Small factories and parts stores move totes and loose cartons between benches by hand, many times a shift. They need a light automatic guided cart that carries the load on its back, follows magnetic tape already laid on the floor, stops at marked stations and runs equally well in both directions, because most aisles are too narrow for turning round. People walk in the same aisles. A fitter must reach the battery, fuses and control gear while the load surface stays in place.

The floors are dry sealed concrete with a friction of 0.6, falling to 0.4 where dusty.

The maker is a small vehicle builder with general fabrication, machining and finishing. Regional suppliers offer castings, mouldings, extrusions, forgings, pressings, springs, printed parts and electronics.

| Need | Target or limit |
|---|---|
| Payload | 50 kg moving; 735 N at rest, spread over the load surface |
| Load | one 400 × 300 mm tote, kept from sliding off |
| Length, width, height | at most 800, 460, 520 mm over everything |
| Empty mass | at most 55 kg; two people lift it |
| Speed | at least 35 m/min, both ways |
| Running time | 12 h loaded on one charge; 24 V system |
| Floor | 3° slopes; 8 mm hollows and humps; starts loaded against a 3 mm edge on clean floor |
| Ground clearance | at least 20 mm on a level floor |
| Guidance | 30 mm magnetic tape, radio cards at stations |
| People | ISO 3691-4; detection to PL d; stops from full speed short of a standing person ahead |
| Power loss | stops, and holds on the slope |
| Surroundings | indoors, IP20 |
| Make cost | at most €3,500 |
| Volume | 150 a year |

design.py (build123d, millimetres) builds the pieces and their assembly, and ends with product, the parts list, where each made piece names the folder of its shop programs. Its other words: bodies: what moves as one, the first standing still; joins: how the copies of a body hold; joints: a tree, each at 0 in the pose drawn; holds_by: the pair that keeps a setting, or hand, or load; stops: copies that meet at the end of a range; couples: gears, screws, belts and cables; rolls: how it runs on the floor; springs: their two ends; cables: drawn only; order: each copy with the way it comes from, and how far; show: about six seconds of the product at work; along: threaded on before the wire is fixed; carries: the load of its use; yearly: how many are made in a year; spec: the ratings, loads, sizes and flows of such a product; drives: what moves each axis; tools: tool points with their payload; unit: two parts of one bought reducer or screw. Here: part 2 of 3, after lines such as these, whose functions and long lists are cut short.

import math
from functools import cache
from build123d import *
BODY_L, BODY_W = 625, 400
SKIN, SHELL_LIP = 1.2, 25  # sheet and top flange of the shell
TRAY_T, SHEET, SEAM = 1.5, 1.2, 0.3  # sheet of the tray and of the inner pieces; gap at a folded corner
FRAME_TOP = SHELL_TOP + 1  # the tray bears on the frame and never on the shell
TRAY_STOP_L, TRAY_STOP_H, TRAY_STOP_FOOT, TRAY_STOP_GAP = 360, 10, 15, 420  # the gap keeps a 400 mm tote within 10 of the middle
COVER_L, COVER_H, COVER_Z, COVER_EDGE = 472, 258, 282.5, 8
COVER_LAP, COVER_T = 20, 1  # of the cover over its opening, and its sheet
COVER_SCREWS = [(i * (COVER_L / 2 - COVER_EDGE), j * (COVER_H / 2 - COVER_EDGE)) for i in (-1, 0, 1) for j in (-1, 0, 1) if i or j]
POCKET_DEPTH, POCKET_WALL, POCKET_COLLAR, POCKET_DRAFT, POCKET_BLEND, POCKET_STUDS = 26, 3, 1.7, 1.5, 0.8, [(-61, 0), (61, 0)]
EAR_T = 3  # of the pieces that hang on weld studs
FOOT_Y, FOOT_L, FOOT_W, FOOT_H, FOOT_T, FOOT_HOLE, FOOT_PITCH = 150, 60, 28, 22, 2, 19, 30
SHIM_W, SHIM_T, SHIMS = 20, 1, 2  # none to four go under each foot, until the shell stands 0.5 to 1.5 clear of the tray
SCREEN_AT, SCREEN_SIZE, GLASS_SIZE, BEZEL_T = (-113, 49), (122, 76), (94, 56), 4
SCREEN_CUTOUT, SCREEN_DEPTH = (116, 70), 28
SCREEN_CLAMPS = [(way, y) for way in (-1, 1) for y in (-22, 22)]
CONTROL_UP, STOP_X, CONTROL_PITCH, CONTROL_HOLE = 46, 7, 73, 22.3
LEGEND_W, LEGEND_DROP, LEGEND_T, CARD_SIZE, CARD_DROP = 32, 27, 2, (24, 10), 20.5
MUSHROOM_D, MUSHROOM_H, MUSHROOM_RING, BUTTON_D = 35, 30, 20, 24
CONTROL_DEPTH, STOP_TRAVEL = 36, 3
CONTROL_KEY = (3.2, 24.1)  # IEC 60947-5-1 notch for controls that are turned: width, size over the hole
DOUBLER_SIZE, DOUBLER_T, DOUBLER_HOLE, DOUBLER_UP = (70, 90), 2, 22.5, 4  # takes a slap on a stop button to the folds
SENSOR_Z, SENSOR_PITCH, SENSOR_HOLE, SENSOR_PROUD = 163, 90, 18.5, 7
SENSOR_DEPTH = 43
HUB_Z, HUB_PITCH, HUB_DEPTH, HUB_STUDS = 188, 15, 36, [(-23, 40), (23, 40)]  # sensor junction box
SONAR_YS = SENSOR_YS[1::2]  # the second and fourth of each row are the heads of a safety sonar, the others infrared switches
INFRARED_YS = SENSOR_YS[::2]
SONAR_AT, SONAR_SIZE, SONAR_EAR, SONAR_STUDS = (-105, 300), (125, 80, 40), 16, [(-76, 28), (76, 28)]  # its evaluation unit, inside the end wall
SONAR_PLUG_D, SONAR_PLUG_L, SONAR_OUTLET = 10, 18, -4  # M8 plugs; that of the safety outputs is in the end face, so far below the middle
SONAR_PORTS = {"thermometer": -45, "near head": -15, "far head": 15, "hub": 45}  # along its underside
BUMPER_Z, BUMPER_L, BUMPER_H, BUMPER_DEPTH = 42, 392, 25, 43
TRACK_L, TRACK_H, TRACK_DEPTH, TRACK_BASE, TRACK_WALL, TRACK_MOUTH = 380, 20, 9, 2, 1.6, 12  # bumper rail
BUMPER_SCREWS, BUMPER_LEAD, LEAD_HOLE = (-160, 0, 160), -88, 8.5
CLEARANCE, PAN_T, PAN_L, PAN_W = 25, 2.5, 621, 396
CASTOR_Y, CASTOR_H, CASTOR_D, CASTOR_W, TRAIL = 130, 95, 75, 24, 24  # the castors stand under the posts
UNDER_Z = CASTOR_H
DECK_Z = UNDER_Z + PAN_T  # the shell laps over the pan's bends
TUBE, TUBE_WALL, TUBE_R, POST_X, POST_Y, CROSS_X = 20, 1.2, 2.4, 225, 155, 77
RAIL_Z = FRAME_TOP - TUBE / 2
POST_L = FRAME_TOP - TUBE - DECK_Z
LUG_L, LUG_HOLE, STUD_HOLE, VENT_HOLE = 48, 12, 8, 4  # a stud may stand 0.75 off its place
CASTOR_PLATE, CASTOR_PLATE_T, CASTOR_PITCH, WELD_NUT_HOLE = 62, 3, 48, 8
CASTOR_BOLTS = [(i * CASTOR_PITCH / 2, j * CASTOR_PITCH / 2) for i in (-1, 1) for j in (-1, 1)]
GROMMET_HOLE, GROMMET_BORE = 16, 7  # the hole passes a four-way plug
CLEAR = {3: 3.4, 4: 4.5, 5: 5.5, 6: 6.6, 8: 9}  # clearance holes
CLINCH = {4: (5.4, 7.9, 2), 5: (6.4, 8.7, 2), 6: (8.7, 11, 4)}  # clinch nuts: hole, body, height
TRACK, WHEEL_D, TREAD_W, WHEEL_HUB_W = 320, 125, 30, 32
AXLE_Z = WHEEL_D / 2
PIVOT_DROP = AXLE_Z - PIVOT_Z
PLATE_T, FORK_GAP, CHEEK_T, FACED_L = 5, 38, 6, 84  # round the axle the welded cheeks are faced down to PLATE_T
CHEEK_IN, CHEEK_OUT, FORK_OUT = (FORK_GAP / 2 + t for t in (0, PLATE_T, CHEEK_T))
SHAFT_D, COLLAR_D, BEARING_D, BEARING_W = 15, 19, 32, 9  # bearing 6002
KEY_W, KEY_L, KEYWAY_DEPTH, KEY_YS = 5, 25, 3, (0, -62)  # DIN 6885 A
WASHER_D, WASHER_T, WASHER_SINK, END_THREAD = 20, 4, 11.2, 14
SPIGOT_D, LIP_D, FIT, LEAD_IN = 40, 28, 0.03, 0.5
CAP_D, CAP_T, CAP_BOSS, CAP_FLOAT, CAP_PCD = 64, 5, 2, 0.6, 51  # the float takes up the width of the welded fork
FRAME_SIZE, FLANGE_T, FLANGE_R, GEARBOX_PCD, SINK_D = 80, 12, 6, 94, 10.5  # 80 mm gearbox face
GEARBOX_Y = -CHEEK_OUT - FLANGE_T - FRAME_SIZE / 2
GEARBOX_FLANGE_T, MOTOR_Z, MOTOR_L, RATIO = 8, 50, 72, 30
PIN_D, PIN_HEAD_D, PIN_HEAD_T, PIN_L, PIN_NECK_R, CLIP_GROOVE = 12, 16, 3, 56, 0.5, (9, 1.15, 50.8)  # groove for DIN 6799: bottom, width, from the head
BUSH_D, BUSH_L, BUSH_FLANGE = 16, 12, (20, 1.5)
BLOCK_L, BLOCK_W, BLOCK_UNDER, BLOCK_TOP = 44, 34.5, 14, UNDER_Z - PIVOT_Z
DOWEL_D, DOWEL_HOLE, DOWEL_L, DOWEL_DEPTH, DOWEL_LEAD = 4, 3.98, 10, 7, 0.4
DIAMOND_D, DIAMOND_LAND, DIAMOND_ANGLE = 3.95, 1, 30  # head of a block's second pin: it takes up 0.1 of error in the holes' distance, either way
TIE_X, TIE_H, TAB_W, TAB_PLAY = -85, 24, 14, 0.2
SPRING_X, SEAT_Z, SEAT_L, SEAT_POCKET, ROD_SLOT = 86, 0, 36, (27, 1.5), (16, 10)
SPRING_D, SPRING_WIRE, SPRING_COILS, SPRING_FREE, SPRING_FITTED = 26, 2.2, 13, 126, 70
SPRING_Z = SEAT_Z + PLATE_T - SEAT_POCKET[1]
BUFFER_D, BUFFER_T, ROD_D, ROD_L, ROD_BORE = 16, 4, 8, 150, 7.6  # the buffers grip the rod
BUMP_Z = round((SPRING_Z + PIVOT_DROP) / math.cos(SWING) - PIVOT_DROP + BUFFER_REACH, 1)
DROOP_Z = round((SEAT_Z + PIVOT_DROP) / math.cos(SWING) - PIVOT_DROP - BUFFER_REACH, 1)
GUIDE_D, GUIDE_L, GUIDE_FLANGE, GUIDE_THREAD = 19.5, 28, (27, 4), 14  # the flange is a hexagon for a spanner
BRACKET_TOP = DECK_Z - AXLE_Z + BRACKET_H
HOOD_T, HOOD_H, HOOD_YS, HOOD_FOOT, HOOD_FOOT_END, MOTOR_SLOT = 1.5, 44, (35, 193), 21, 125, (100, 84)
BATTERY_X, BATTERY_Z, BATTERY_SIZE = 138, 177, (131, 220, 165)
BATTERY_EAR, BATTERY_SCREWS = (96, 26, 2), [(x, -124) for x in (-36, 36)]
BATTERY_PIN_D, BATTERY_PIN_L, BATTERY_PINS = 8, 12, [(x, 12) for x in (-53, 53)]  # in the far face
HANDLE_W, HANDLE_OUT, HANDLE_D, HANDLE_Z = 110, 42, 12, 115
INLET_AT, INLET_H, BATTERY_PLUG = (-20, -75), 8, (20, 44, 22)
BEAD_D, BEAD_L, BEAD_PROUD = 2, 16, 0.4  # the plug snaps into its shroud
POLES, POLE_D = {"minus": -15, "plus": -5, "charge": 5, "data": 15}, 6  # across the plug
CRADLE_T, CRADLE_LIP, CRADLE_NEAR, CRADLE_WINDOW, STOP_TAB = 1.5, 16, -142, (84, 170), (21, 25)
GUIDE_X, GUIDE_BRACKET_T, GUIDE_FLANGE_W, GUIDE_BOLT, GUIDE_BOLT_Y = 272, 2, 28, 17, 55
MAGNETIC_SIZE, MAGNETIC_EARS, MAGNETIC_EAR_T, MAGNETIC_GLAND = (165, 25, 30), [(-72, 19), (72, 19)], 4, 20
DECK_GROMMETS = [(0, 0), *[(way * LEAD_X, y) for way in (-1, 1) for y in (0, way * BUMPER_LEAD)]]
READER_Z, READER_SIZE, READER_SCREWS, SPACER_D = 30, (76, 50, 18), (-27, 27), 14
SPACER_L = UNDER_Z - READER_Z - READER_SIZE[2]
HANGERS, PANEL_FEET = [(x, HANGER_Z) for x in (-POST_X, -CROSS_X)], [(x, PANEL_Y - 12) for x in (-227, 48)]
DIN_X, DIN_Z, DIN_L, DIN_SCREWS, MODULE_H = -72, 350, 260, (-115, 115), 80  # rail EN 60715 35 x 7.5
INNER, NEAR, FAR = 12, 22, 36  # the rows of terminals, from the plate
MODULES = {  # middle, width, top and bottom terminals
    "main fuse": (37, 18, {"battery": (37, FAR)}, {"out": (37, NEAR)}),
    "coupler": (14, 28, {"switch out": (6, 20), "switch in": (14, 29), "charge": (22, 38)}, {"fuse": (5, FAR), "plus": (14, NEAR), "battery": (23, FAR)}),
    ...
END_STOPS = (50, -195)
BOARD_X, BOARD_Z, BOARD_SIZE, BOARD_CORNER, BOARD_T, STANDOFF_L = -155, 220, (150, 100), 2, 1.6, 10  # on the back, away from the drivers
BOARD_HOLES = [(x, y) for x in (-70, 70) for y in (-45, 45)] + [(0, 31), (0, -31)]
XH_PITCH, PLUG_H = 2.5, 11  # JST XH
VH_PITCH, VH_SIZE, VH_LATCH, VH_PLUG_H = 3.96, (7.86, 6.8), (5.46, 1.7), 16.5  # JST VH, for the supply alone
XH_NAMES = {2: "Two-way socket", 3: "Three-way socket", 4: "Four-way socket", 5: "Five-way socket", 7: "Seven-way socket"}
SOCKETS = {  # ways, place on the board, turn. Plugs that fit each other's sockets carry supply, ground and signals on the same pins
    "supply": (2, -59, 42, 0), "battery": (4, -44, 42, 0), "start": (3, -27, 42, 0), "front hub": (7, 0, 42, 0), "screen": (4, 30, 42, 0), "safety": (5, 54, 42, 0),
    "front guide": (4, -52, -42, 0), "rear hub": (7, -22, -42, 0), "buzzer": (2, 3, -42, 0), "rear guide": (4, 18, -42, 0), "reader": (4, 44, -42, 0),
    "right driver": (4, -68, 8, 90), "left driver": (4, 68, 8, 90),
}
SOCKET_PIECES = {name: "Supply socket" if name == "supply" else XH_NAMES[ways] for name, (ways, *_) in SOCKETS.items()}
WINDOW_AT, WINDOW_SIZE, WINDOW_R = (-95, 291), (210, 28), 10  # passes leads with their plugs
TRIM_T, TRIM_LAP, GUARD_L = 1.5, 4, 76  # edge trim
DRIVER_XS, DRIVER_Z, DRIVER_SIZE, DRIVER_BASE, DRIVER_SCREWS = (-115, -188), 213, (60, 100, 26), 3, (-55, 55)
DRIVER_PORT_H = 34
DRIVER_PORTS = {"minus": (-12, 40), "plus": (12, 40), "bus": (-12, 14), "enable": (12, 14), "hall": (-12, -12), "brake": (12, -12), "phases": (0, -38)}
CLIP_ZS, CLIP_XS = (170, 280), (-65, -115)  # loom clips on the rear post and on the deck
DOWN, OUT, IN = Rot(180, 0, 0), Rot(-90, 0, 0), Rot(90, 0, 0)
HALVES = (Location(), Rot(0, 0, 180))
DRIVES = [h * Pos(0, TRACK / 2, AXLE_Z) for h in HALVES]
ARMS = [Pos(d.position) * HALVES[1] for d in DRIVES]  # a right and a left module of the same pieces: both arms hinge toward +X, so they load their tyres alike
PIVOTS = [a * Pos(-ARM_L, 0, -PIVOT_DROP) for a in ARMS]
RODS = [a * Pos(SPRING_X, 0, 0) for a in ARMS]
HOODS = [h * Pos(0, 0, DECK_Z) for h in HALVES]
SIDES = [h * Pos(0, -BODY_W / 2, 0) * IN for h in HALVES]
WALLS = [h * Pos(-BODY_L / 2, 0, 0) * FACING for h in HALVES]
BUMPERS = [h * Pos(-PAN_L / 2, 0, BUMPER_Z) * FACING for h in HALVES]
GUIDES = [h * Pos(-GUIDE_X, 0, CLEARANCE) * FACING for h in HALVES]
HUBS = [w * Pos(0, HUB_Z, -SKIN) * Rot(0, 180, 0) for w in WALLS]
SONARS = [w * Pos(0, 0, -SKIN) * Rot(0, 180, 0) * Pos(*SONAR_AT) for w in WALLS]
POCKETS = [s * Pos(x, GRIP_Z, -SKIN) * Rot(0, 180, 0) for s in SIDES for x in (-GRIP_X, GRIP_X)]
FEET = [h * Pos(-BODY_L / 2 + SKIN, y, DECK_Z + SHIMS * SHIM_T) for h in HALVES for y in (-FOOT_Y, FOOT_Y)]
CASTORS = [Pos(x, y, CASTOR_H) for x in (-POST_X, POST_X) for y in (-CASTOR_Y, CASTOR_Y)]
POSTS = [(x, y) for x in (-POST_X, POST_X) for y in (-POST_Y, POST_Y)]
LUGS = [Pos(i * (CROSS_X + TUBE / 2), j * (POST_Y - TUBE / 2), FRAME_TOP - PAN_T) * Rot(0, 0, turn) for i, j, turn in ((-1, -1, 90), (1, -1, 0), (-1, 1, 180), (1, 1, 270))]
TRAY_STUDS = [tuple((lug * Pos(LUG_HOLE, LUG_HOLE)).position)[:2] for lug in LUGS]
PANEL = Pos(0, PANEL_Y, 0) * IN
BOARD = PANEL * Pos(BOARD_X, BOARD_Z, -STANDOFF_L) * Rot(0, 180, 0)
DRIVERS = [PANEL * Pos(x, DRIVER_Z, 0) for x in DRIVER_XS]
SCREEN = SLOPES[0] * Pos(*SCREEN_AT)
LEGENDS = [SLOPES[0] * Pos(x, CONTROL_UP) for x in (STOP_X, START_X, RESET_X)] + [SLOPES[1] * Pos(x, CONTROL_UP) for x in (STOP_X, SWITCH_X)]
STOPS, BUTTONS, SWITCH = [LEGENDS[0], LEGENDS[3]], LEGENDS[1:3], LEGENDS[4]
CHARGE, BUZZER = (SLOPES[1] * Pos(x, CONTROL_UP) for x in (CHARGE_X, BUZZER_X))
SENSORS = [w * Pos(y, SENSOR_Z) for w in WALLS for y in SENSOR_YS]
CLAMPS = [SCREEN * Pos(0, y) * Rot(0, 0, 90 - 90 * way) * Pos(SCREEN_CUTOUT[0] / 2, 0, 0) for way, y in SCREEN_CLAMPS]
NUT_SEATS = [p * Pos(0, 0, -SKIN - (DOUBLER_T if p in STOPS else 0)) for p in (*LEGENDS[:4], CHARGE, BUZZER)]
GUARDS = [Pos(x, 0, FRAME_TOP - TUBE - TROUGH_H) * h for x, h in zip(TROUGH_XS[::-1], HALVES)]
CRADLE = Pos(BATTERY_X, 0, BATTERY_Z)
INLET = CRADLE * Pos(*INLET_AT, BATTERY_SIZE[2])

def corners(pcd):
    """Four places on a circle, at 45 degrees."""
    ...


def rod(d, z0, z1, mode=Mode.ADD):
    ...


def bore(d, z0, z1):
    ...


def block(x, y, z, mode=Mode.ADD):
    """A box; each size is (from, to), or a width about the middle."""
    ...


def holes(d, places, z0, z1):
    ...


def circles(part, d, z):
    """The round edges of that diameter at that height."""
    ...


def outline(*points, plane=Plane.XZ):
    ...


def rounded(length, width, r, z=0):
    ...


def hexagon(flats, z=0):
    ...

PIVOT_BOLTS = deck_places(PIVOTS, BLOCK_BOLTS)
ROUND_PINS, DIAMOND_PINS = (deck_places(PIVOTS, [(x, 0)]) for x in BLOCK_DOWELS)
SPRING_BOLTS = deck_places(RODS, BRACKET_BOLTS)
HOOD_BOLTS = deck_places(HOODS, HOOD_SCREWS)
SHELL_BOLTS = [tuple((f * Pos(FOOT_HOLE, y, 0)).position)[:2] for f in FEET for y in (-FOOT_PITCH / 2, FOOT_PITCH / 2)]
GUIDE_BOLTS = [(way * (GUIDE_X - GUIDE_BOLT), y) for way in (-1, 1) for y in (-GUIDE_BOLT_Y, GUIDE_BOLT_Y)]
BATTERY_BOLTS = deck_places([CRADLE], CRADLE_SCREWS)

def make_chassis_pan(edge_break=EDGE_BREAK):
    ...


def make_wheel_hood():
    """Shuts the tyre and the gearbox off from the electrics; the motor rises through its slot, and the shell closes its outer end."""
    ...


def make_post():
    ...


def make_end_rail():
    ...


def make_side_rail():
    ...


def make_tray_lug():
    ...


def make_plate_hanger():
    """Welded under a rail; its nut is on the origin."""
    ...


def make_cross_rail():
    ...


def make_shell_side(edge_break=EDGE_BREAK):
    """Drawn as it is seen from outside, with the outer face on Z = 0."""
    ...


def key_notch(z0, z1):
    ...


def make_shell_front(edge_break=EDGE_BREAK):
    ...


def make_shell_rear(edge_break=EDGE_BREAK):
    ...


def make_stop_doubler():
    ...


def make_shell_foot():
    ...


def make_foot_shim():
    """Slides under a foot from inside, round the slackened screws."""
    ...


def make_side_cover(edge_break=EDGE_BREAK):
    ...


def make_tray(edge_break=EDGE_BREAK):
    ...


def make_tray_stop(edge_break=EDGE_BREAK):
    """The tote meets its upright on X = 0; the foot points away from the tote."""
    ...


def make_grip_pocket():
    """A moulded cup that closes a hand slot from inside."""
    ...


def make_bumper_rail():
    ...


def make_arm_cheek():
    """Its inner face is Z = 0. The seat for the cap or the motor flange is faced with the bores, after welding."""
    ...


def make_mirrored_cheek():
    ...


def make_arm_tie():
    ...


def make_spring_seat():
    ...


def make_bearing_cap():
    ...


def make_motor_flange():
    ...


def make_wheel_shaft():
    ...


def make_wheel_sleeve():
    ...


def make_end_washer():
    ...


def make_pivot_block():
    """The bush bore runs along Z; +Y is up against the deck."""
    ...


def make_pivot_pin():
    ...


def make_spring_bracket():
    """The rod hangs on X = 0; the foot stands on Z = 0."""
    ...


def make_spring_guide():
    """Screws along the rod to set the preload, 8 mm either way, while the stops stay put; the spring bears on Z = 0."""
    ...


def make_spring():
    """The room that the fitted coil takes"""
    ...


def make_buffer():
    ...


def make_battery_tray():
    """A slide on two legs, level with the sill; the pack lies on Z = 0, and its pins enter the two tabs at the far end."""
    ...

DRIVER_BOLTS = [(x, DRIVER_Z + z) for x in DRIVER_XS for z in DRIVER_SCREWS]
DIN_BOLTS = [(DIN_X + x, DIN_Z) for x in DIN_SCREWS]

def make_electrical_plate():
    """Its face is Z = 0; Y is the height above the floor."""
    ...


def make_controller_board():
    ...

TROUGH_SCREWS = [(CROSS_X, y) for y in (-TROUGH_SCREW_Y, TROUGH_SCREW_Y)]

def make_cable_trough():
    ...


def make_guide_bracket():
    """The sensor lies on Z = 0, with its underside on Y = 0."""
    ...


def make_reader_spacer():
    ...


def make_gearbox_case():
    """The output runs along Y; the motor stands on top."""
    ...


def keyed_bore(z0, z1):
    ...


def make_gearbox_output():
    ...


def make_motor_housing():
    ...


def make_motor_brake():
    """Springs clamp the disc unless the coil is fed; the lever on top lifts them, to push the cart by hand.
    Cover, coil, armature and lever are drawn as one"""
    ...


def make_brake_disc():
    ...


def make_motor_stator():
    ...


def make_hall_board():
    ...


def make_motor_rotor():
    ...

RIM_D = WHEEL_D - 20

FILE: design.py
@cache
def make_wheel_hub():
    with BuildPart() as part:
        rod(RIM_D, -TREAD_W / 2, TREAD_W / 2)
        bore(RIM_D - 12, 4, TREAD_W / 2)
        bore(RIM_D - 12, -TREAD_W / 2, -4)
        rod(32, -WHEEL_HUB_W / 2, WHEEL_HUB_W / 2)
        with PolarLocations(31, 6):
            bore(16, -4, 4)
        keyed_bore(-WHEEL_HUB_W / 2, WHEEL_HUB_W / 2)
    return part.part


@cache
def make_tyre():
    with BuildPart() as part:
        rod(WHEEL_D, -TREAD_W / 2, TREAD_W / 2)
        fillet(part.edges().filter_by(GeomType.CIRCLE), 4)
        bore(RIM_D, -TREAD_W / 2, TREAD_W / 2)
    return part.part


CASTOR_AXLE = Pos(TRAIL, 0, CASTOR_D / 2 - CASTOR_H) * OUT


@cache
def make_castor_plate():
    with BuildPart() as part:
        extrude(rounded(CASTOR_PLATE, CASTOR_PLATE, 6), -CASTOR_PLATE_T)
        holes(CLEAR[6], CASTOR_BOLTS, -CASTOR_PLATE_T, 0)
        rod(42, -9, -CASTOR_PLATE_T)
        rod(10, -15, -9)
        rod(18, -17, -14.1)
    return part.part


@cache
def make_castor_fork():
    drop, inner, outer = CASTOR_D / 2 - CASTOR_H, CASTOR_W / 2 + 1, CASTOR_W / 2 + 3.5
    with BuildPart() as part:
        rod(42, -14, -9.1)
        for y in (-outer, inner):
            with BuildSketch(Plane.XZ.offset(-y)) as leg:
                Polygon((-14, -14), (TRAIL - 8, drop - 9), (TRAIL + 13, drop - 9), (14, -14), align=None)
                fillet(leg.vertices().group_by(Axis.Y)[0], 6)
            extrude(amount=outer - inner, dir=(0, 1, 0))
        with Locations(CASTOR_AXLE):
            rod(8, -outer, outer)
            rod(12, outer, outer + 2.5)
            rod(12, -outer - 2.5, -outer)
        bore(10.1, -14, -9.1)
    return part.part


@cache
def make_castor_wheel():
    hub = CASTOR_W / 2 + 0.8
    with BuildPart() as part:
        rod(CASTOR_D, -CASTOR_W / 2, CASTOR_W / 2)
        fillet(part.edges().filter_by(GeomType.CIRCLE), 5)
        rod(18, -hub, hub)
        bore(8.1, -hub, hub)
    return part.part


def bumper_section(wall):
    """A straight root, then an oval nose."""
    root = 18
    with BuildSketch(Plane.YZ) as sketch:
        with Locations((0, root)):
            Ellipse(BUMPER_H / 2 - wall, BUMPER_DEPTH - 2 - root - wall)
            Rectangle(2 * BUMPER_H, 2 * root, align=(Align.CENTER, Align.MAX), mode=Mode.SUBTRACT)
            Rectangle(BUMPER_H - 2 * wall, root - (TRACK_DEPTH + wall if wall else 0), align=(Align.CENTER, Align.MAX))
        if not wall:
            with Locations((0, BUMPER_DEPTH - 2)):
                Circle(2)
    return sketch.sketch


@cache
def make_safety_edge():
    barb = TRACK_DEPTH - TRACK_WALL
    with BuildPart() as part:
        extrude(bumper_section(0), BUMPER_L / 2, both=True)
        extrude(bumper_section(3), BUMPER_L / 2 - 3, both=True, mode=Mode.SUBTRACT)
        block(TRACK_L + 0.6, TRACK_H + 0.2, (0, TRACK_DEPTH), Mode.SUBTRACT)
        half = [(TRACK_MOUTH / 2 - 0.1, TRACK_DEPTH), (TRACK_MOUTH / 2 - 0.1, barb), (TRACK_MOUTH / 2 + 0.7, barb), (TRACK_MOUTH / 2 - 1, barb - 2)]
        extrude(outline(*half, *[(-u, v) for u, v in reversed(half)], plane=Plane.YZ), TRACK_L / 2, both=True)
        with Locations((BUMPER_LEAD, 0)):
            rod(8, -PAN_T - 3, TRACK_DEPTH)
    return part.part


@cache
def make_touch_panel():
    length, height = (v - 0.6 for v in SCREEN_CUTOUT)
    with BuildPart() as part:
        extrude(rounded(*SCREEN_SIZE, 2.5), BEZEL_T)
        chamfer(part.edges().group_by(Axis.Z)[-1], 1)
        block(GLASS_SIZE[0], GLASS_SIZE[1], (BEZEL_T - 2, BEZEL_T), Mode.SUBTRACT)
        chamfer([e for e in part.edges().group_by(Axis.Z)[-1] if abs(e.center().X) <= GLASS_SIZE[0] / 2 and abs(e.center().Y) <= GLASS_SIZE[1] / 2], 0.8)
        extrude(rounded(length, height, 2), -SCREEN_DEPTH)
        with Locations(*[(way * length / 2, y) for way, y in SCREEN_CLAMPS]):
            block(7, 10.2, (-14, -10.8), Mode.SUBTRACT)
        with Locations((0, -15)):
            block(30, 14, (-SCREEN_DEPTH - 10, -SCREEN_DEPTH))
    return part.part


@cache
def make_screen_glass():
    with BuildPart() as part:
        block(GLASS_SIZE[0], GLASS_SIZE[1], (BEZEL_T - 2, BEZEL_T - 1))
    return part.part


CLAMP_SCREW = 5


@cache
def make_screen_clamp():
    with BuildPart() as part:
        block((0, 2 * CLAMP_SCREW), 10, (-14, -8))
        block((-3.5, 0), 10, (-14, -11))
        holes(4, [(CLAMP_SCREW, 0)], -14, -8)
    return part.part


@cache
def make_legend_holder():
    with BuildPart() as part:
        with BuildSketch() as sketch:
            Circle(LEGEND_W / 2)
            Rectangle(LEGEND_W, LEGEND_DROP, align=(Align.CENTER, Align.MAX))
            fillet(sketch.vertices().group_by(Axis.Y)[0], 1.5)
        extrude(amount=LEGEND_T)
        bore(CONTROL_HOLE, 0, LEGEND_T)
        key_notch(0, LEGEND_T)
        with Locations((0, -CARD_DROP)):
            block(*CARD_SIZE, (LEGEND_T - 0.8, LEGEND_T), Mode.SUBTRACT)
    return part.part


@cache
def make_legend_card():
    with BuildPart() as part:
        block(CARD_SIZE[0] - 0.2, CARD_SIZE[1] - 0.2, (LEGEND_T - 0.8, LEGEND_T))
    return part.part


def barrel(seat):
    """The M22 x 1 thread and the body of a control that goes in from outside."""
    rod(22, -12, seat)
    rod(20, -CONTROL_DEPTH + 6, -12)
    rod(12, -CONTROL_DEPTH, -CONTROL_DEPTH + 6)


def barrel_key():
    block(CONTROL_KEY[0] - 0.4, (10, CONTROL_KEY[1] - CONTROL_HOLE / 2 - 0.3), (0.2 - SKIN, LEGEND_T - 0.2))


@cache
def make_stop_switch():
    with BuildPart() as part:
        barrel(LEGEND_T)
        barrel_key()
        rod(28, LEGEND_T, 9)
        chamfer(circles(part, 28, 9), 0.8)
        rod(20, 9, 16)
        bore(10.2, -6, 16)
        bore(14.2, -6, -4 + STOP_TRAVEL)
    return part.part


@cache
def make_stop_mushroom():
    with BuildPart() as part:
        rod(MUSHROOM_D, MUSHROOM_H - 8, MUSHROOM_H)
        fillet(circles(part, MUSHROOM_D, MUSHROOM_H), 4)
        bore(MUSHROOM_RING, MUSHROOM_H - 0.5, MUSHROOM_H)
        rod(MUSHROOM_RING - 4, MUSHROOM_H - 0.5, MUSHROOM_H)
        rod(26, 9 + STOP_TRAVEL, MUSHROOM_H - 8)
        bore(20.2, 9, 20)
        rod(10, -3, 20)
        rod(14, -6 + STOP_TRAVEL, -4 + STOP_TRAVEL)
    return part.part


@cache
def make_push_button():
    with BuildPart() as part:
        barrel(LEGEND_T)
        rod(BUTTON_D, LEGEND_T, LEGEND_T + 2.5)
        chamfer(circles(part, BUTTON_D, LEGEND_T + 2.5), 1.2)
        bore(17.5, LEGEND_T + 1, LEGEND_T + 2.5)
        rod(14, LEGEND_T, LEGEND_T + 2.5)
    return part.part


SWITCH_STUDS = (-10, 10)


@cache
def make_main_switch():
    with BuildPart() as part:
        extrude(rounded(38, 34, 5, -SKIN), -CONTROL_DEPTH + 9)
        with Locations(*[(x, 0) for x in SWITCH_STUDS]):
            rod(10, -CONTROL_DEPTH, -20)
        rod(22, -SKIN, 9)
        barrel_key()
        rod(16, 9, 12)
        extrude(rounded(6, 19, 2, 12), 12)
    return part.part


SOCKET_D, SOCKET_H = 27, 6


@cache
def make_charge_socket():
    """Its live contacts are sleeves, sunk in the insulator; the plug opens a pilot contact."""
    with BuildPart() as part:
        barrel(0)
        rod(SOCKET_D, 0, SOCKET_H)
        bore(17, -8, SOCKET_H)
        rod(14, -8, SOCKET_H - 1)
        with PolarLocations(4, 3):
            bore(2.5, -8, SOCKET_H)
    return part.part


@cache
def make_socket_cap():
    """Its tether is left out"""
    with BuildPart() as part:
        rod(SOCKET_D + 4, 1, SOCKET_H + 2)
        fillet(circles(part, SOCKET_D + 4, SOCKET_H + 2), 1.5)
        extrude(Pos(0, -SOCKET_D / 2 - 3) * rounded(10, 14, 3, SOCKET_H - 1), 2)
        bore(SOCKET_D - 0.4, 1, SOCKET_H)
    return part.part


@cache
def make_buzzer():
    with BuildPart() as part:
        barrel(0)
        rod(29, 0, 10)
        fillet(circles(part, 29, 10), 2)
        with PolarLocations(7, 6):
            bore(2.5, 7, 10)
    return part.part


@cache
def make_panel_nut():
    with BuildPart() as part:
        extrude(hexagon(25), 3)
        bore(22, 0, 3)
    return part.part


@cache
def make_obstacle_sensor():
    with BuildPart() as part:
        rod(18, -SENSOR_DEPTH + 5, SENSOR_PROUD)
        rod(9, -SENSOR_DEPTH, -SENSOR_DEPTH + 5)
        bore(14.5, SENSOR_PROUD - 0.8, SENSOR_PROUD)
    return part.part


@cache
def make_sensor_nut():
    with BuildPart() as part:
        extrude(hexagon(24), 5)
        rod(26, 0, 5, Mode.INTERSECT)
        rod(26, 0, 1.2)
        bore(18, 0, 5)
    return part.part


HUB_PORTS = [k * HUB_PITCH for k in range(6)]  # three infrared switches, the sonar unit, a capped spare and the trunk


@cache
def make_sensor_hub():
    with BuildPart() as part:
        block(30, (-10, HUB_PORTS[-1] + 12), (0, 18))
        extrude(Pos(0, HUB_STUDS[0][1], 0) * rounded(62, 16, 5), EAR_T)
        with Locations(*[(0, y) for y in HUB_PORTS]):
            rod(10, 18, HUB_DEPTH)
        holes(STUD_HOLE, HUB_STUDS, 0, EAR_T)
    return part.part


@cache
def make_sonar_head():
    """An ultrasonic transducer in the M18 x 1 barrel of the infrared switches."""
    with BuildPart() as part:
        add(make_obstacle_sensor())
    return part.part


SONAR_PLUGS = {**{name: Pos(x, -SONAR_SIZE[1] / 2, SONAR_SIZE[2] / 2) * IN for name, x in SONAR_PORTS.items()},
               "relay": Pos(SONAR_SIZE[0] / 2, SONAR_OUTLET, SONAR_SIZE[2] / 2) * Rot(0, 90, 0)}


@cache
def make_sonar_unit():
    """Drives and tests two heads, and switches its safety outputs off at an echo from the protective field or at a fault.
    Case, plugs and plug-in air thermometer are drawn as one"""
    length, height, depth = SONAR_SIZE
    stud_x, stud_y = SONAR_STUDS[1]
    with BuildPart() as part:
        extrude(rounded(length, height, 4), depth)
        extrude(Pos(0, stud_y) * rounded(2 * stud_x + SONAR_EAR, SONAR_EAR, 5), EAR_T)
        with Locations(*SONAR_PLUGS.values()):
            rod(SONAR_PLUG_D, 0, SONAR_PLUG_L)
        holes(STUD_HOLE, SONAR_STUDS, 0, EAR_T)
    return part.part


@cache
def make_guide_sensor():
    length, height, depth = MAGNETIC_SIZE
    with BuildPart() as part:
        block(length, (0, 12), (0, depth))
        block(length, (0, height), (0, MAGNETIC_EAR_T))
        extrude(outline((-62, 12), (62, 12), (48, height), (-48, height), plane=Plane.XY), depth, dir=(0, 0, 1))
        with Locations(Pos(0, height, depth / 2) * OUT):
            rod(16, 0, 5)
            rod(13, 5, MAGNETIC_GLAND)
        holes(CLEAR[4], MAGNETIC_EARS, 0, MAGNETIC_EAR_T)
    return part.part


@cache
def make_card_reader():
    length, width, height = READER_SIZE
    with BuildPart() as part:
        extrude(rounded(length, width, 6), height)
        rod(12, height, height + 14)
        holes(4, [(x, 0) for x in READER_SCREWS], 5, height)
    return part.part


@cache
def make_battery():
    """A cased pack with a handle at each end, an ear for two thumb screws, two guide pins and a socket with sunken contacts."""
    end, top = BATTERY_SIZE[1] / 2, BATTERY_SIZE[2]
    with BuildPart() as part:
        extrude(rounded(*BATTERY_SIZE[:2], 5), top)
        extrude(Pos(0, -end) * rounded(BATTERY_EAR[0], 2 * BATTERY_EAR[1], 5), BATTERY_EAR[2])
        holes(CLEAR[6], BATTERY_SCREWS, 0, BATTERY_EAR[2])
        with BuildSketch(Plane.XY.offset(HANDLE_Z)):
            RectangleRounded(HANDLE_W + HANDLE_D, 2 * (end + HANDLE_OUT) + HANDLE_D, 18)
            RectangleRounded(HANDLE_W - HANDLE_D, 2 * (end + HANDLE_OUT) - HANDLE_D, 18 - HANDLE_D, mode=Mode.SUBTRACT)
        extrude(amount=HANDLE_D / 2, both=True)
        with Locations(*[Pos(x, end, z) * OUT for x, z in BATTERY_PINS]):
            rod(BATTERY_PIN_D, 0, BATTERY_PIN_L - 4)
            with Locations((0, 0, BATTERY_PIN_L - 2)):
                Cone(BATTERY_PIN_D / 2, BATTERY_PIN_D / 4, 4)
        extrude(Pos(*INLET_AT) * rounded(BATTERY_PLUG[0] + 6, BATTERY_PLUG[1] + 6, 5, top), INLET_H)
        extrude(Pos(*INLET_AT) * plug_outline(top), INLET_H, mode=Mode.SUBTRACT)
        with Locations((*INLET_AT, top + INLET_H / 2)):
            block(BATTERY_PLUG[0] + 2 * BEAD_PROUD + 0.2, BEAD_L + 1, BEAD_D - 0.2, Mode.SUBTRACT)
        holes(POLE_D, [(INLET_AT[0], INLET_AT[1] + y) for y in POLES.values()], top - INLET_H, top)
    return part.part


def plug_outline(z=0):
    """One cut corner keys it."""
    with BuildSketch(Plane.XY.offset(z)) as sketch:
        Rectangle(*BATTERY_PLUG[:2])
        chamfer(sketch.vertices().group_by(Axis.X)[-1].sort_by(Axis.Y)[0], 5)
    return sketch.sketch


@cache
def make_battery_plug():
    """Its crimped pins are drawn as the ends of their leads"""
    with BuildPart() as part:
        extrude(plug_outline(), BATTERY_PLUG[2])
        chamfer(part.edges().group_by(Axis.Z)[0], LEAD_IN)
        with Locations(*[Pos(way * ((BATTERY_PLUG[0] - BEAD_D) / 2 + BEAD_PROUD), 0, INLET_H / 2) * OUT for way in (-1, 1)]):
            rod(BEAD_D, -BEAD_L / 2, BEAD_L / 2)
        holes(POLE_D, [(0, y) for y in POLES.values()], 0, BATTERY_PLUG[2])
    return part.part


@cache
def make_thumb_screw():
    """DIN 464 M6 x 10."""
    with BuildPart() as part:
        shank(6, 10)
        rod(12, 0, 10)
        rod(24, 10, 15)
        chamfer(circles(part, 24, 10) + circles(part, 24, 15), LEAD_IN)
    return part.part


@cache
def make_din_rail():
    half = [(13.5, 0), (13.5, 6.5), (17.5, 6.5), (17.5, 7.5), (12.5, 7.5), (12.5, 1)]
    with BuildPart() as part:
        extrude(outline(*half, *[(-u, v) for u, v in reversed(half)], plane=Plane.YZ), DIN_L / 2, both=True)
        holes(CLEAR[4], [(y, 0) for y in DIN_SCREWS], 0, 1)
    return part.part


def rail_foot(width):
    """The groove and catches for the 35 mm rail."""
    block(width, 35.1, (6.45, 7.5), Mode.SUBTRACT)
    block(width, 34, (0, 6.45), Mode.SUBTRACT)


@cache
def make_rail_module(name, nose, plugs=False):
    middle, width, top, bottom = MODULES[name]
    with BuildPart() as part:
        block(width - 0.2, MODULE_H, (3, 45))
        block(width - 0.2, 45, (45, nose))
        rail_foot(width)
        for way, terminals in ((1, top), (-1, bottom)):
            for x, depth in terminals.values():
                with Locations(Pos(x - middle, way * MODULE_H / 2, depth) * OUT):
                    bore(7, -1, 1)
                holes(5, [(x - middle, way * (MODULE_H / 2 - (6 if depth >= FAR else 12.5)))], 42, 45)
        if plugs:  # the seam of its plug-in terminal blocks
            with GridLocations(0, MODULE_H - 32, 1, 2):
                block(width, 0.6, (14, 45), Mode.SUBTRACT)
    return part.part


@cache
def make_end_stop():
    with BuildPart() as part:
        block(7.8, 44, (3, 32))
        rail_foot(8)
    return part.part


@cache
def make_motor_driver():
    width, height, depth = DRIVER_SIZE
    with BuildPart() as part:
        block(width, height, (0, depth))
        with GridLocations(width, 10, 2, 9):
            block(5, 5, (DRIVER_BASE, depth), Mode.SUBTRACT)
        extrude(rounded(width, height + 18, 3), DRIVER_BASE)
        with Locations(*DRIVER_PORTS.values()):
            block(20, 11, (depth, DRIVER_PORT_H))
        holes(CLEAR[4], [(0, y) for y in DRIVER_SCREWS], 0, DRIVER_BASE)
    return part.part


@cache
def make_socket(ways):
    """The header and the plug in it are drawn as one"""
    length = XH_PITCH * (ways - 1)
    with BuildPart() as part:
        block(length + 4.9, 5.75, (0, 7))
        block(length + 3.2, 4.1, (7, PLUG_H))
        block(length + 1, (2, 2.8), (7, 9))
    return part.part


@cache
def make_supply_socket():
    """The header and the latching plug on it are drawn as one"""
    with BuildPart() as part:
        block(*VH_SIZE, (0, VH_PLUG_H))
        block(VH_LATCH[0], (VH_SIZE[1] / 2, VH_SIZE[1] / 2 + VH_LATCH[1]), (0, VH_PLUG_H - 2))
    return part.part


@cache
def make_grommet():
    with BuildPart() as part:
        rod(GROMMET_HOLE, -PAN_T, 0)
        rod(GROMMET_HOLE + 4, 0, 2)
        rod(GROMMET_HOLE + 4, -PAN_T - 2, -PAN_T)
        bore(GROMMET_BORE, -PAN_T - 2, 2)
    return part.part


@cache
def make_window_trim():
    def grown(by, z):
        return rounded(*(v + 2 * by for v in WINDOW_SIZE), WINDOW_R + by, z)

    with BuildPart() as part:
        extrude(grown(0, -SHEET), SHEET)
        for z in (0, -SHEET - TRIM_T):
            extrude(grown(TRIM_LAP, z), TRIM_T)
        extrude(grown(-TRIM_T, -SHEET - TRIM_T), SHEET + 2 * TRIM_T, mode=Mode.SUBTRACT)
    return part.part


@cache
def make_trough_guard():
    with BuildPart() as part:
        block((-2 * TRIM_LAP, TRIM_T), GUARD_L, (-TRIM_T, SHEET + TRIM_T))
        block((-2 * TRIM_LAP, 0), GUARD_L, (0, SHEET), Mode.SUBTRACT)
    return part.part


@cache
def make_loom_clip():
    with BuildPart() as part:
        block(15, 15, (0, 9))
        block(12.6, 15, (1.2, 7.8), Mode.SUBTRACT)
    return part.part


# ---------------------------------------------------------------- Standard parts

def shank(d, length):
    revolve(outline((0, 0), (d / 2, 0), (d / 2, 0.12 * d - length), (0.38 * d, -length), (0, -length)))


@cache
def make_cap_screw(d, length):
    head, key = {4: (7, 3), 5: (8.5, 4), 6: (10, 5)}[d]
    with BuildPart() as part:
        shank(d, length)
        rod(head, 0, d)
        chamfer(circles(part, head, d), d / 10)
        extrude(hexagon(key, d), -0.55 * d, mode=Mode.SUBTRACT)
    return part.part


@cache
def make_button_screw(length):
    with BuildPart() as part:
        shank(5, length)
        rod(9.5, 0, 2.75)
        fillet(circles(part, 9.5, 2.75), 2.35)
        extrude(hexagon(3, 2.75), -1.6, mode=Mode.SUBTRACT)
    return part.part

@cache
def make_pan_screw(d, length):
    head, height = {3: (5.6, 2.4), 4: (8, 3.1), 4.2: (8, 3.5), 5: (9.5, 3.7)}[d]
    with BuildPart() as part:
        shank(d, length)
        rod(head, 0, height)
        fillet(circles(part, head, height), 0.55 * height)
        with Locations(Rot(0, 0, 0), Rot(0, 0, 90)):
            block(head / 2, d / 5, (0.4 * height, height), Mode.SUBTRACT)
    return part.part


@cache
def make_end_screw():
    with BuildPart() as part:
        shank(5, 16)
        revolve(outline((0, 0), (5.6, 0), (2.5, -3.1), (0, -3.1)))
        extrude(hexagon(3), -2, mode=Mode.SUBTRACT)
    return part.part


NUT_H, M8_WASHER_T = 6.8, 1.6  # M8


@cache
def make_nut(d, collar=0):
    flats, height = {4: (7, 3.2), 6: (10, 5.2), 8: (13, NUT_H)}[d]
    with BuildPart() as part:
        extrude(hexagon(flats), height)
        if collar:
            rod(0.9 * flats, height, height + collar)
        bore(d, 0, height + collar)
    return part.part


@cache
def make_flange_nut():
    with BuildPart() as part:
        extrude(hexagon(8), 5)
        rod(11.8, 0, 1)
        bore(5, 0, 5)
    return part.part


@cache
def make_clinch_nut(d):
    hole, body, height = CLINCH[d]
    with BuildPart() as part:
        rod(hole, -0.9, 0)
        rod(body, 0, height)
        bore(d, -0.9, height)
    return part.part


@cache
def make_weld_nut():
    with BuildPart() as part:
        extrude(hexagon(11), 4.2)
        rod(WELD_NUT_HOLE - 0.2, -0.8, 0)
        bore(6, -0.8, 4.2)
    return part.part


@cache
def make_weld_stud():
    with BuildPart() as part:
        rod(6.5, 0, 0.8)
        rod(5, 0, 10)
    return part.part


@cache
def make_ring(inside, outside, height, seat=None):
    """Washers, standoffs and the rings of a bearing, without its balls and seals"""
    with BuildPart() as part:
        rod(outside, 0, height)
        bore(inside, 0, height)
        if seat:
            chamfer(circles(part, seat, 0) + circles(part, seat, height), 0.3)
    return part.part


@cache
def make_threaded_rod(d, length):
    with BuildPart() as part:
        shank(d, length)
    return part.part


@cache
def make_dowel():
    with BuildPart() as part:
        rod(DOWEL_D, 0, DOWEL_L)
        chamfer(part.edges().filter_by(GeomType.CIRCLE), DOWEL_LEAD)
    return part.part


@cache
def make_diamond_pin():
    """Pressed in with its two lands across the line to the round dowel (X), so that it only keeps the block from turning."""
    tip = math.sqrt(DIAMOND_D ** 2 - DIAMOND_LAND ** 2) / 2 + DIAMOND_LAND / 2 / math.tan(math.radians(DIAMOND_ANGLE))
    with BuildPart() as part:
        rod(DIAMOND_D, DOWEL_DEPTH, DOWEL_L)
        chamfer(circles(part, DIAMOND_D, DOWEL_L), DOWEL_LEAD)
        waist = tip * math.tan(math.radians(DIAMOND_ANGLE))
        extrude(outline((waist, 0), (0, tip), (-waist, 0), (0, -tip), plane=Plane.XY), DOWEL_L, mode=Mode.INTERSECT)
        rod(DOWEL_D, 0, DOWEL_DEPTH)
        chamfer(circles(part, DOWEL_D, 0), DOWEL_LEAD)
    return part.part


@cache
def make_key():
    with BuildPart() as part:
        with BuildSketch():
            SlotOverall(KEY_L, KEY_W)
        extrude(amount=KEY_W)
    return part.part


@cache
def make_bush():
    with BuildPart() as part:
        rod(BUSH_D, -BUSH_L, 0)
        rod(BUSH_FLANGE[0], 0, BUSH_FLANGE[1])
        bore(PIN_D + 0.02, -BUSH_L, BUSH_FLANGE[1])
    return part.part


@cache
def make_pin_clip():
    with BuildPart() as part:
        rod(18.5, 0, 1.1)
        bore(CLIP_GROOVE[0], 0, 1.1)
        block((0, 10), 7.6, (0, 1.1), Mode.SUBTRACT)
    return part.part


# ---------------------------------------------------------------- Assembly

PINS = [Pos(p.position) * h * Pos(0, FORK_OUT, 0) * OUT for p, h in zip(PIVOTS, HALVES)]
GEARBOXES = [d * Pos(0, GEARBOX_Y, 0) for d in DRIVES]
MOTORS = [Pos(g.position) * Pos(0, 0, MOTOR_Z) for g in GEARBOXES]
BRAKES = [m * Pos(0, 0, MOTOR_L) for m in MOTORS]
BEARINGS = [d * turn * Pos(0, 0, CHEEK_IN) for d in DRIVES for turn in (OUT, IN)]
CAPS = [d * Pos(0, CHEEK_OUT, 0) * IN for d in DRIVES]
FLANGES = [d * Pos(0, -CHEEK_OUT, 0) * OUT for d in DRIVES]
SHAFT_ENDS = [d * Pos(0, CHEEK_IN + BEARING_W + WASHER_T, 0) * OUT for d in DRIVES]
ALONG_X, ALONG_Y = IN * Rot(0, 90, 0), IN
GUIDE_Z = SPRING_Z + SPRING_FITTED
ROD_STOPS = [r * stop for r in RODS for stop in (Pos(0, 0, BUMP_Z + BUFFER_T), Pos(0, 0, DROOP_Z - BUFFER_T) * DOWN)]
LOOM_CLIPS = [Pos(POST_X, -POST_Y + TUBE / 2, z) * OUT for z in CLIP_ZS] + [Pos(x, 0, DECK_Z) * Rot(0, 0, 90) for x in CLIP_XS]


def on_rail(name):
    return PANEL * Pos(MODULES[name][0], DIN_Z, 0)


def sockets(piece):
    return [BOARD * Pos(x, y, BOARD_T) * Rot(0, 0, turn) for name, (_, x, y, turn) in SOCKETS.items() if SOCKET_PIECES[name] == piece]


if __name__ == "__main__":
    assembly = Compound(children=[
        Pos(0, 0, DECK_Z) * make_chassis_pan(),  # Chassis pan-1
        *[Pos(x, y, DECK_Z + POST_L / 2) * make_post() for x, y in POSTS],  # Post
        *[Pos(x, 0, RAIL_Z) * ALONG_Y * make_end_rail() for x in (-POST_X, POST_X)],  # End rail
        *[Pos(0, y, RAIL_Z) * ALONG_X * make_side_rail() for y in (-POST_Y, POST_Y)],  # Side rail
        *[Pos(x, 0, RAIL_Z) * ALONG_Y * make_cross_rail() for x in (-CROSS_X, CROSS_X)],  # Cross rail
        *[lug * make_tray_lug() for lug in LUGS],  # Tray lug
        *[PANEL * Pos(x, z, -SHEET - PAN_T) * make_plate_hanger() for x, z in HANGERS],  # Plate hanger
        *[PANEL * Pos(x, z, -SHEET - PAN_T) * DOWN * make_clinch_nut(5) for x, z in HANGERS],  # Hanger nut
        *[c * Pos(x, y, PAN_T) * make_weld_nut() for c in CASTORS for x, y in CASTOR_BOLTS],  # Castor nut
        *[Pos(x, y, UNDER_Z) * DOWN * make_clinch_nut(6) for x, y in SPRING_BOLTS],  # Deck nut
        *[Pos(x, y, UNDER_Z) * DOWN * make_clinch_nut(5) for x, y in BATTERY_BOLTS],  # Battery nut
        *[Pos(x, y, UNDER_Z) * DOWN * make_clinch_nut(5) for x, y in PANEL_FEET],  # Plate nut
        *[Pos(x, y, UNDER_Z) * DOWN * make_clinch_nut(5) for x, y in HOOD_BOLTS],  # Hood nut
        *[Pos(x, y, DECK_Z) * make_clinch_nut(5) for x, y in GUIDE_BOLTS],  # Guide nut
        *[b * Pos(x, 0, -PAN_T) * DOWN * make_clinch_nut(5) for b in BUMPERS for x in BUMPER_SCREWS],  # Bumper nut
        *[Pos(x, y, DECK_Z) * make_grommet() for x, y in DECK_GROMMETS],  # Deck grommet
        *[c * make_castor_plate() for c in CASTORS],  # Castor plate
        *[c * make_castor_fork() for c in CASTORS],  # Castor fork
        *[c * CASTOR_AXLE * make_castor_wheel() for c in CASTORS],  # Castor wheel
        *[c * Pos(x, y, -CASTOR_PLATE_T) * DOWN * make_cap_screw(6, 12) for c in CASTORS for x, y in CASTOR_BOLTS],  # Castor screw

        *[a * Pos(0, -CHEEK_IN, 0) * IN * make_arm_cheek() for a in ARMS],  # Arm cheek
        *[a * Pos(0, CHEEK_IN, 0) * IN * make_mirrored_cheek() for a in ARMS],  # Mirrored cheek
        *[a * Pos(TIE_X - PLATE_T / 2, 0, -PIVOT_DROP) * Rot(0, 90, 0) * make_arm_tie() for a in ARMS],  # Arm tie
        *[r * Pos(0, 0, SEAT_Z) * make_spring_seat() for r in RODS],  # Spring seat
        *[d * OUT * make_wheel_hub() for d in DRIVES],  # Wheel hub
        *[d * OUT * make_tyre() for d in DRIVES],  # Tyre
        *[d * OUT * make_wheel_shaft() for d in DRIVES],  # Wheel shaft
        *[d * Pos(SHAFT_D / 2 - KEYWAY_DEPTH, y, 0) * Rot(0, 90, 0) * Rot(0, 0, 90) * make_key() for d in DRIVES for y in KEY_YS],  # Key
        *[d * Pos(0, WHEEL_HUB_W / 2, 0) * OUT * make_wheel_sleeve() for d in DRIVES],  # Wheel sleeve
        *[b * make_ring(SHAFT_D, 20.4, BEARING_W, SHAFT_D) for b in BEARINGS],  # Bearing inner ring
        *[b * make_ring(21, BEARING_D, BEARING_W, BEARING_D) for b in BEARINGS],  # Bearing outer ring
        *[c * make_bearing_cap() for c in CAPS],  # Bearing cap
        *[f * make_motor_flange() for f in FLANGES],  # Motor flange
        *[c * Pos(x, y, -CAP_T) * DOWN * make_button_screw(10) for c in CAPS for x, y in corners(CAP_PCD)],  # Cap screw
        *[f * Pos(x, y, -CAP_T) * DOWN * make_button_screw(10) for f in FLANGES for x, y in corners(CAP_PCD)],  # Flange screw
        *[e * make_end_washer() for e in SHAFT_ENDS],  # End washer
        *[e * make_end_screw() for e in SHAFT_ENDS],  # End screw
        *[g * make_gearbox_case() for g in GEARBOXES],  # Gearbox case
        *[g * OUT * make_gearbox_output() for g in GEARBOXES],  # Gearbox output
        *[m * make_motor_housing() for m in MOTORS],  # Motor housing
        *[m * make_motor_stator() for m in MOTORS],  # Motor stator
        *[m * make_hall_board() for m in MOTORS],  # Hall board
        *[m * make_motor_rotor() for m in MOTORS],  # Motor rotor
        *[b * make_motor_brake() for b in BRAKES],  # Motor brake
        *[b * make_brake_disc() for b in BRAKES],  # Brake disc
        *[f * Pos(x, y, -FLANGE_T - GEARBOX_FLANGE_T) * DOWN * make_cap_screw(6, 18) for f in FLANGES for x, y in corners(GEARBOX_PCD)],  # Gearbox screw
        *[p * IN * make_pivot_block() for p in PIVOTS],  # Pivot block
        *[p * turn * Pos(0, 0, BLOCK_W / 2) * make_bush() for p in PIVOTS for turn in (OUT, IN)],  # Pivot bush
        *[p * make_pivot_pin() for p in PINS],  # Pivot pin
        *[p * Pos(0, 0, -CLIP_GROOVE[2] - CLIP_GROOVE[1]) * make_pin_clip() for p in PINS],  # Pin clip
        *[Pos(x, y, UNDER_Z - DOWEL_DEPTH) * make_dowel() for x, y in ROUND_PINS],  # Dowel
        *[Pos(x, y, UNDER_Z - DOWEL_DEPTH) * make_diamond_pin() for x, y in DIAMOND_PINS],  # Diamond pin
        *[Pos(x, y, DECK_Z) * make_cap_screw(6, 16) for x, y in PIVOT_BOLTS],  # Pivot screw
        *[r * Pos(0, 0, DECK_Z - AXLE_Z) * make_spring_bracket() for r in RODS],  # Spring bracket
        *[Pos(x, y, DECK_Z + PLATE_T) * make_cap_screw(6, 12) for x, y in SPRING_BOLTS],  # Bracket screw
        *[r * Pos(0, 0, BRACKET_TOP + 10) * make_threaded_rod(ROD_D, ROD_L) for r in RODS],  # Guide rod
        *[r * Pos(0, 0, z) * make_nut(8) for r in RODS for z in (GUIDE_Z + GUIDE_FLANGE[1], BRACKET_TOP - PLATE_T - NUT_H, BRACKET_TOP)],  # Rod nut
        *[r * Pos(0, 0, GUIDE_Z) * make_spring_guide() for r in RODS],  # Spring guide
        *[r * Pos(0, 0, SPRING_Z) * make_spring() for r in RODS],  # Spring
        *[r * Pos(0, 0, z) * make_buffer() for r in RODS for z in (BUMP_Z, DROOP_Z - BUFFER_T)],  # Buffer
        *[s * make_ring(8.4, 16, M8_WASHER_T) for s in ROD_STOPS],  # Rod washer
        *[s * Pos(0, 0, M8_WASHER_T) * make_nut(8, 2.4) for s in ROD_STOPS],  # Rod lock nut
        *[h * make_wheel_hood() for h in HOODS],  # Wheel hood
        *[Pos(x, y, DECK_Z + HOOD_T) * make_button_screw(8) for x, y in HOOD_BOLTS],  # Hood screw

        *[b * make_bumper_rail() for b in BUMPERS],  # Bumper rail
        *[b * Pos(x, 0, TRACK_BASE) * make_button_screw(8) for b in BUMPERS for x in BUMPER_SCREWS],  # Bumper screw
        *[b * make_safety_edge() for b in BUMPERS],  # Safety edge
        *[g * make_guide_bracket() for g in GUIDES],  # Guide bracket
        *[g * make_guide_sensor() for g in GUIDES],  # Guide sensor
        *[g * Pos(x, y, MAGNETIC_EAR_T) * make_cap_screw(4, 12) for g in GUIDES for x, y in MAGNETIC_EARS],  # Ear screw
        *[g * Pos(x, y, -GUIDE_BRACKET_T) * DOWN * make_nut(4, 1.8) for g in GUIDES for x, y in MAGNETIC_EARS],  # Ear nut
        *[Pos(x, y, UNDER_Z - GUIDE_BRACKET_T) * DOWN * make_button_screw(8) for x, y in GUIDE_BOLTS],  # Guide screw
        Pos(0, 0, READER_Z) * make_card_reader(),  # Card reader-1
        *[Pos(x, 0, UNDER_Z - SPACER_L) * make_reader_spacer() for x in READER_SCREWS],  # Reader spacer
        *[Pos(x, 0, DECK_Z) * make_cap_screw(4, 60) for x in READER_SCREWS],  # Reader screw

        CRADLE * make_battery_tray(),  # Battery tray-1
        *[CRADLE * Pos(x, y, -CRADLE_T) * DOWN * make_clinch_nut(6) for x, y in BATTERY_SCREWS],  # Cradle nut
        *[Pos(x, y, DECK_Z + CRADLE_T) * make_button_screw(8) for x, y in BATTERY_BOLTS],  # Cradle screw
        CRADLE * make_battery(),  # Battery-1
        *[CRADLE * Pos(x, y, BATTERY_EAR[2]) * make_thumb_screw() for x, y in BATTERY_SCREWS],  # Thumb screw
        INLET * make_battery_plug(),  # Battery plug-1

        PANEL * make_electrical_plate(),  # Electrical plate-1
        *[PANEL * Pos(x, z, 0) * make_button_screw(8) for x, z in HANGERS],  # Hanger screw
        *[Pos(x, y, DECK_Z + SHEET) * make_button_screw(8) for x, y in PANEL_FEET],  # Plate screw
        *[PANEL * Pos(x, z, -SHEET) * DOWN * make_clinch_nut(4) for x, z in DRIVER_BOLTS + DIN_BOLTS],  # Plate clinch nut
        PANEL * Pos(*WINDOW_AT) * make_window_trim(),  # Window trim-1
        *[BOARD * Pos(x, y, -STANDOFF_L) * make_ring(3, 4.2, STANDOFF_L) for x, y in BOARD_HOLES],  # Standoff
        BOARD * make_controller_board(),  # Controller board-1
        *[s * make_supply_socket() for s in sockets("Supply socket")],  # Supply socket
        *[s * make_socket(2) for s in sockets(XH_NAMES[2])],  # Two-way socket
        *[s * make_socket(3) for s in sockets(XH_NAMES[3])],  # Three-way socket
        *[s * make_socket(4) for s in sockets(XH_NAMES[4])],  # Four-way socket
        *[s * make_socket(5) for s in sockets(XH_NAMES[5])],  # Five-way socket
        *[s * make_socket(7) for s in sockets(XH_NAMES[7])],  # Seven-way socket
        *[BOARD * Pos(x, y, BOARD_T) * make_pan_screw(3, 6) for x, y in BOARD_HOLES],  # Board screw
        *[d * make_motor_driver() for d in DRIVERS],  # Motor driver
        *[PANEL * Pos(x, z, DRIVER_BASE) * make_pan_screw(4, 8) for x, z in DRIVER_BOLTS],  # Driver screw
        PANEL * Pos(DIN_X, DIN_Z, 0) * make_din_rail(),  # DIN rail-1
        *[PANEL * Pos(x, z, 1) * make_pan_screw(4, 6) for x, z in DIN_BOLTS],  # Rail screw
        on_rail("main fuse") * make_rail_module("main fuse", 60),  # Main fuse-1
        on_rail("coupler") * make_rail_module("coupler", 48, plugs=True),  # Shell coupler-1
        on_rail("minus") * make_rail_module("minus", 48),  # Minus block-1
        on_rail("converter") * make_rail_module("converter", 62),  # Converter-1
        on_rail("fuse") * make_rail_module("fuse", 60),  # Logic fuse-1
        on_rail("plus") * make_rail_module("plus", 48),  # Plus block-1
        on_rail("contactor") * make_rail_module("contactor", 62),  # Contactor-1
        on_rail("safety") * make_rail_module("safety", 70, plugs=True),  # Safety relay-1
        *[PANEL * Pos(x, DIN_Z, 0) * make_end_stop() for x in END_STOPS],  # End stop
        Pos(0, 0, FRAME_TOP - TUBE) * make_cable_trough(),  # Cable trough-1
        *[g * make_trough_guard() for g in GUARDS],  # Trough guard
        *[Pos(x, y, FRAME_TOP - TUBE - SHEET) * DOWN * make_pan_screw(4.2, 9.5) for x, y in TROUGH_SCREWS],  # Trough screw
        *[c * make_loom_clip() for c in LOOM_CLIPS],  # Loom clip

        *[s * make_shell_side() for s in SIDES],  # Shell side
        Pos(-BODY_L / 2, 0, 0) * make_shell_front(),  # Shell front-1
        HALVES[1] * Pos(-BODY_L / 2, 0, 0) * make_shell_rear(),  # Shell rear-1
        *[f * make_shell_foot() for f in FEET],  # Shell foot
        *[p * Pos(0, 0, -SKIN - DOUBLER_T) * make_stop_doubler() for p in STOPS],  # Stop doubler
        *[f * Pos(FOOT_HOLE, 0, (k - SHIMS) * SHIM_T) * make_foot_shim() for k in range(SHIMS) for f in FEET],  # Foot shim
        *[Pos(x, y, DECK_Z + SHIMS * SHIM_T + FOOT_T) * make_clinch_nut(5) for x, y in SHELL_BOLTS],  # Foot nut
        *[Pos(x, y, UNDER_Z) * DOWN * make_button_screw(12) for x, y in SHELL_BOLTS],  # Shell screw
        *[s * Pos(x, COVER_Z + y, -SKIN) * DOWN * make_clinch_nut(5) for s in SIDES for x, y in COVER_SCREWS],  # Cover nut
        *[p * Pos(x, y, 0) * make_weld_stud() for p in POCKETS for x, y in POCKET_STUDS],  # Pocket stud
        *[p * make_grip_pocket() for p in POCKETS],  # Grip pocket
        *[p * Pos(x, y, EAR_T) * make_flange_nut() for p in POCKETS for x, y in POCKET_STUDS],  # Pocket nut
        *[h * Pos(x, y, 0) * make_weld_stud() for h in HUBS for x, y in HUB_STUDS],  # Hub stud
        *[h * make_sensor_hub() for h in HUBS],  # Sensor hub
        *[h * Pos(x, y, EAR_T) * make_flange_nut() for h in HUBS for x, y in HUB_STUDS],  # Hub nut
        *[s * Pos(x, y, 0) * make_weld_stud() for s in SONARS for x, y in SONAR_STUDS],  # Sonar stud
        *[s * make_sonar_unit() for s in SONARS],  # Sonar unit
        *[s * Pos(x, y, EAR_T) * make_flange_nut() for s in SONARS for x, y in SONAR_STUDS],  # Sonar nut
        *[w * Pos(y, SENSOR_Z) * make_sonar_head() for w in WALLS for y in SONAR_YS],  # Sonar head
        *[w * Pos(y, SENSOR_Z) * make_obstacle_sensor() for w in WALLS for y in INFRARED_YS],  # Obstacle sensor
        *[s * make_sensor_nut() for s in SENSORS],  # Outer sensor nut
        *[s * Pos(0, 0, -SKIN) * DOWN * make_sensor_nut() for s in SENSORS],  # Inner sensor nut
        SCREEN * make_touch_panel(),  # Touch panel-1
        SCREEN * make_screen_glass(),  # Screen glass-1
        *[c * make_screen_clamp() for c in CLAMPS],  # Screen clamp
        *[c * Pos(CLAMP_SCREW, 0, -SKIN - 16) * DOWN * make_pan_screw(4, 16) for c in CLAMPS],  # Clamp screw
        *[p * make_legend_holder() for p in LEGENDS],  # Legend holder
        *[p * Pos(0, -CARD_DROP, 0) * make_legend_card() for p in LEGENDS],  # Legend card
        *[p * make_stop_switch() for p in STOPS],  # Stop switch
        *[p * make_stop_mushroom() for p in STOPS],  # Stop mushroom
        *[p * make_push_button() for p in BUTTONS],  # Push button
        SWITCH * make_main_switch(),  # Main switch-1
        CHARGE * make_charge_socket(),  # Charge socket-1
        CHARGE * make_socket_cap(),  # Socket cap-1
        BUZZER * make_buzzer(),  # Buzzer-1
        *[p * DOWN * make_panel_nut() for p in NUT_SEATS],  # Panel nut
        SWITCH * Pos(0, 0, LEGEND_T) * make_panel_nut(),  # Switch nut-1

        Pos(0, 0, FRAME_TOP) * make_tray(),  # Tray-1
        *[h * Pos(TRAY_STOP_GAP / 2, 0, FRAME_TOP + TRAY_T) * make_tray_stop() for h in HALVES],  # Tray stop
        *[Pos(x, y, FRAME_TOP) * DOWN * make_weld_stud() for x, y in TRAY_STUDS],  # Tray stud
        *[Pos(x, y, FRAME_TOP - PAN_T) * DOWN * make_flange_nut() for x, y in TRAY_STUDS],  # Tray nut
        *[s * Pos(0, COVER_Z, 0) * make_side_cover() for s in SIDES],  # Side cover
        *[s * Pos(x, COVER_Z + y, COVER_T) * make_pan_screw(5, 6) for s in SIDES for x, y in COVER_SCREWS],  # Cover screw
    ])


# ---------------------------------------------------------------- Wiring

def spot(place, x=0, y=0, z=0):
    return (place * Pos(x, y, z)).position


def way_of(place, x=0, y=0, z=1):
    """A direction of that place, in the product's frame."""
    return [round(v, 5) for v in spot(place, x, y, z) - place.position]


def cable(d, colour, *route, end="frame"):
    """Straight runs between the corners of the route, with bends of over three diameters' radius."""
    points = [Vector(*p) for p in route]
    ways = [(b - a).normalized() for a, b in zip(points, points[1:])]
    through = [(points[0], ways[0])]
    for p, a, b in zip(points[1:], ways, ways[1:]):
        lead = 3.2 * d * math.tan(math.radians(a.get_angle(b)) / 2)
        through += [(p - a * lead, a), (p + b * lead, b)]
    through.append((points[-1], ways[-1]))
    bodies = ["frame"] * (len(through) - 2) + [end] * 2
    return {"d": d, "finish": f"{colour} plastic", "through": [[body, [round(v, 2) for v in p], [round(v, 4) for v in w]] for body, (p, w) in zip(bodies, through)]}


def terminal(module, name, clear=0):
    """A terminal of a rail module, or the point so far beyond it."""
    top, bottom = MODULES[module][2:]
    (x, depth), way = (top[name], 1) if name in top else (bottom[name], -1)
    return spot(PANEL, x, DIN_Z + way * (MODULE_H / 2 + clear - (0 if clear else 1)), depth)


def plug(name, clear=0):
    return spot(BOARD, *SOCKETS[name][1:3], BOARD_T + (VH_PLUG_H if name == "supply" else PLUG_H) + clear)


def port(side, name, clear=0):
    return spot(DRIVERS[side], *DRIVER_PORTS[name], DRIVER_PORT_H + clear)


def moved(point, **to):
    """The point with some of its coordinates replaced."""
    return Vector(*(to.get(axis, v) for axis, v in zip("xyz", point)))


def jumper(d, colour, start, end):
    return cable(d, colour, terminal(*start), terminal(*start, 3.5 * d), terminal(*end, 3.5 * d), terminal(*end))
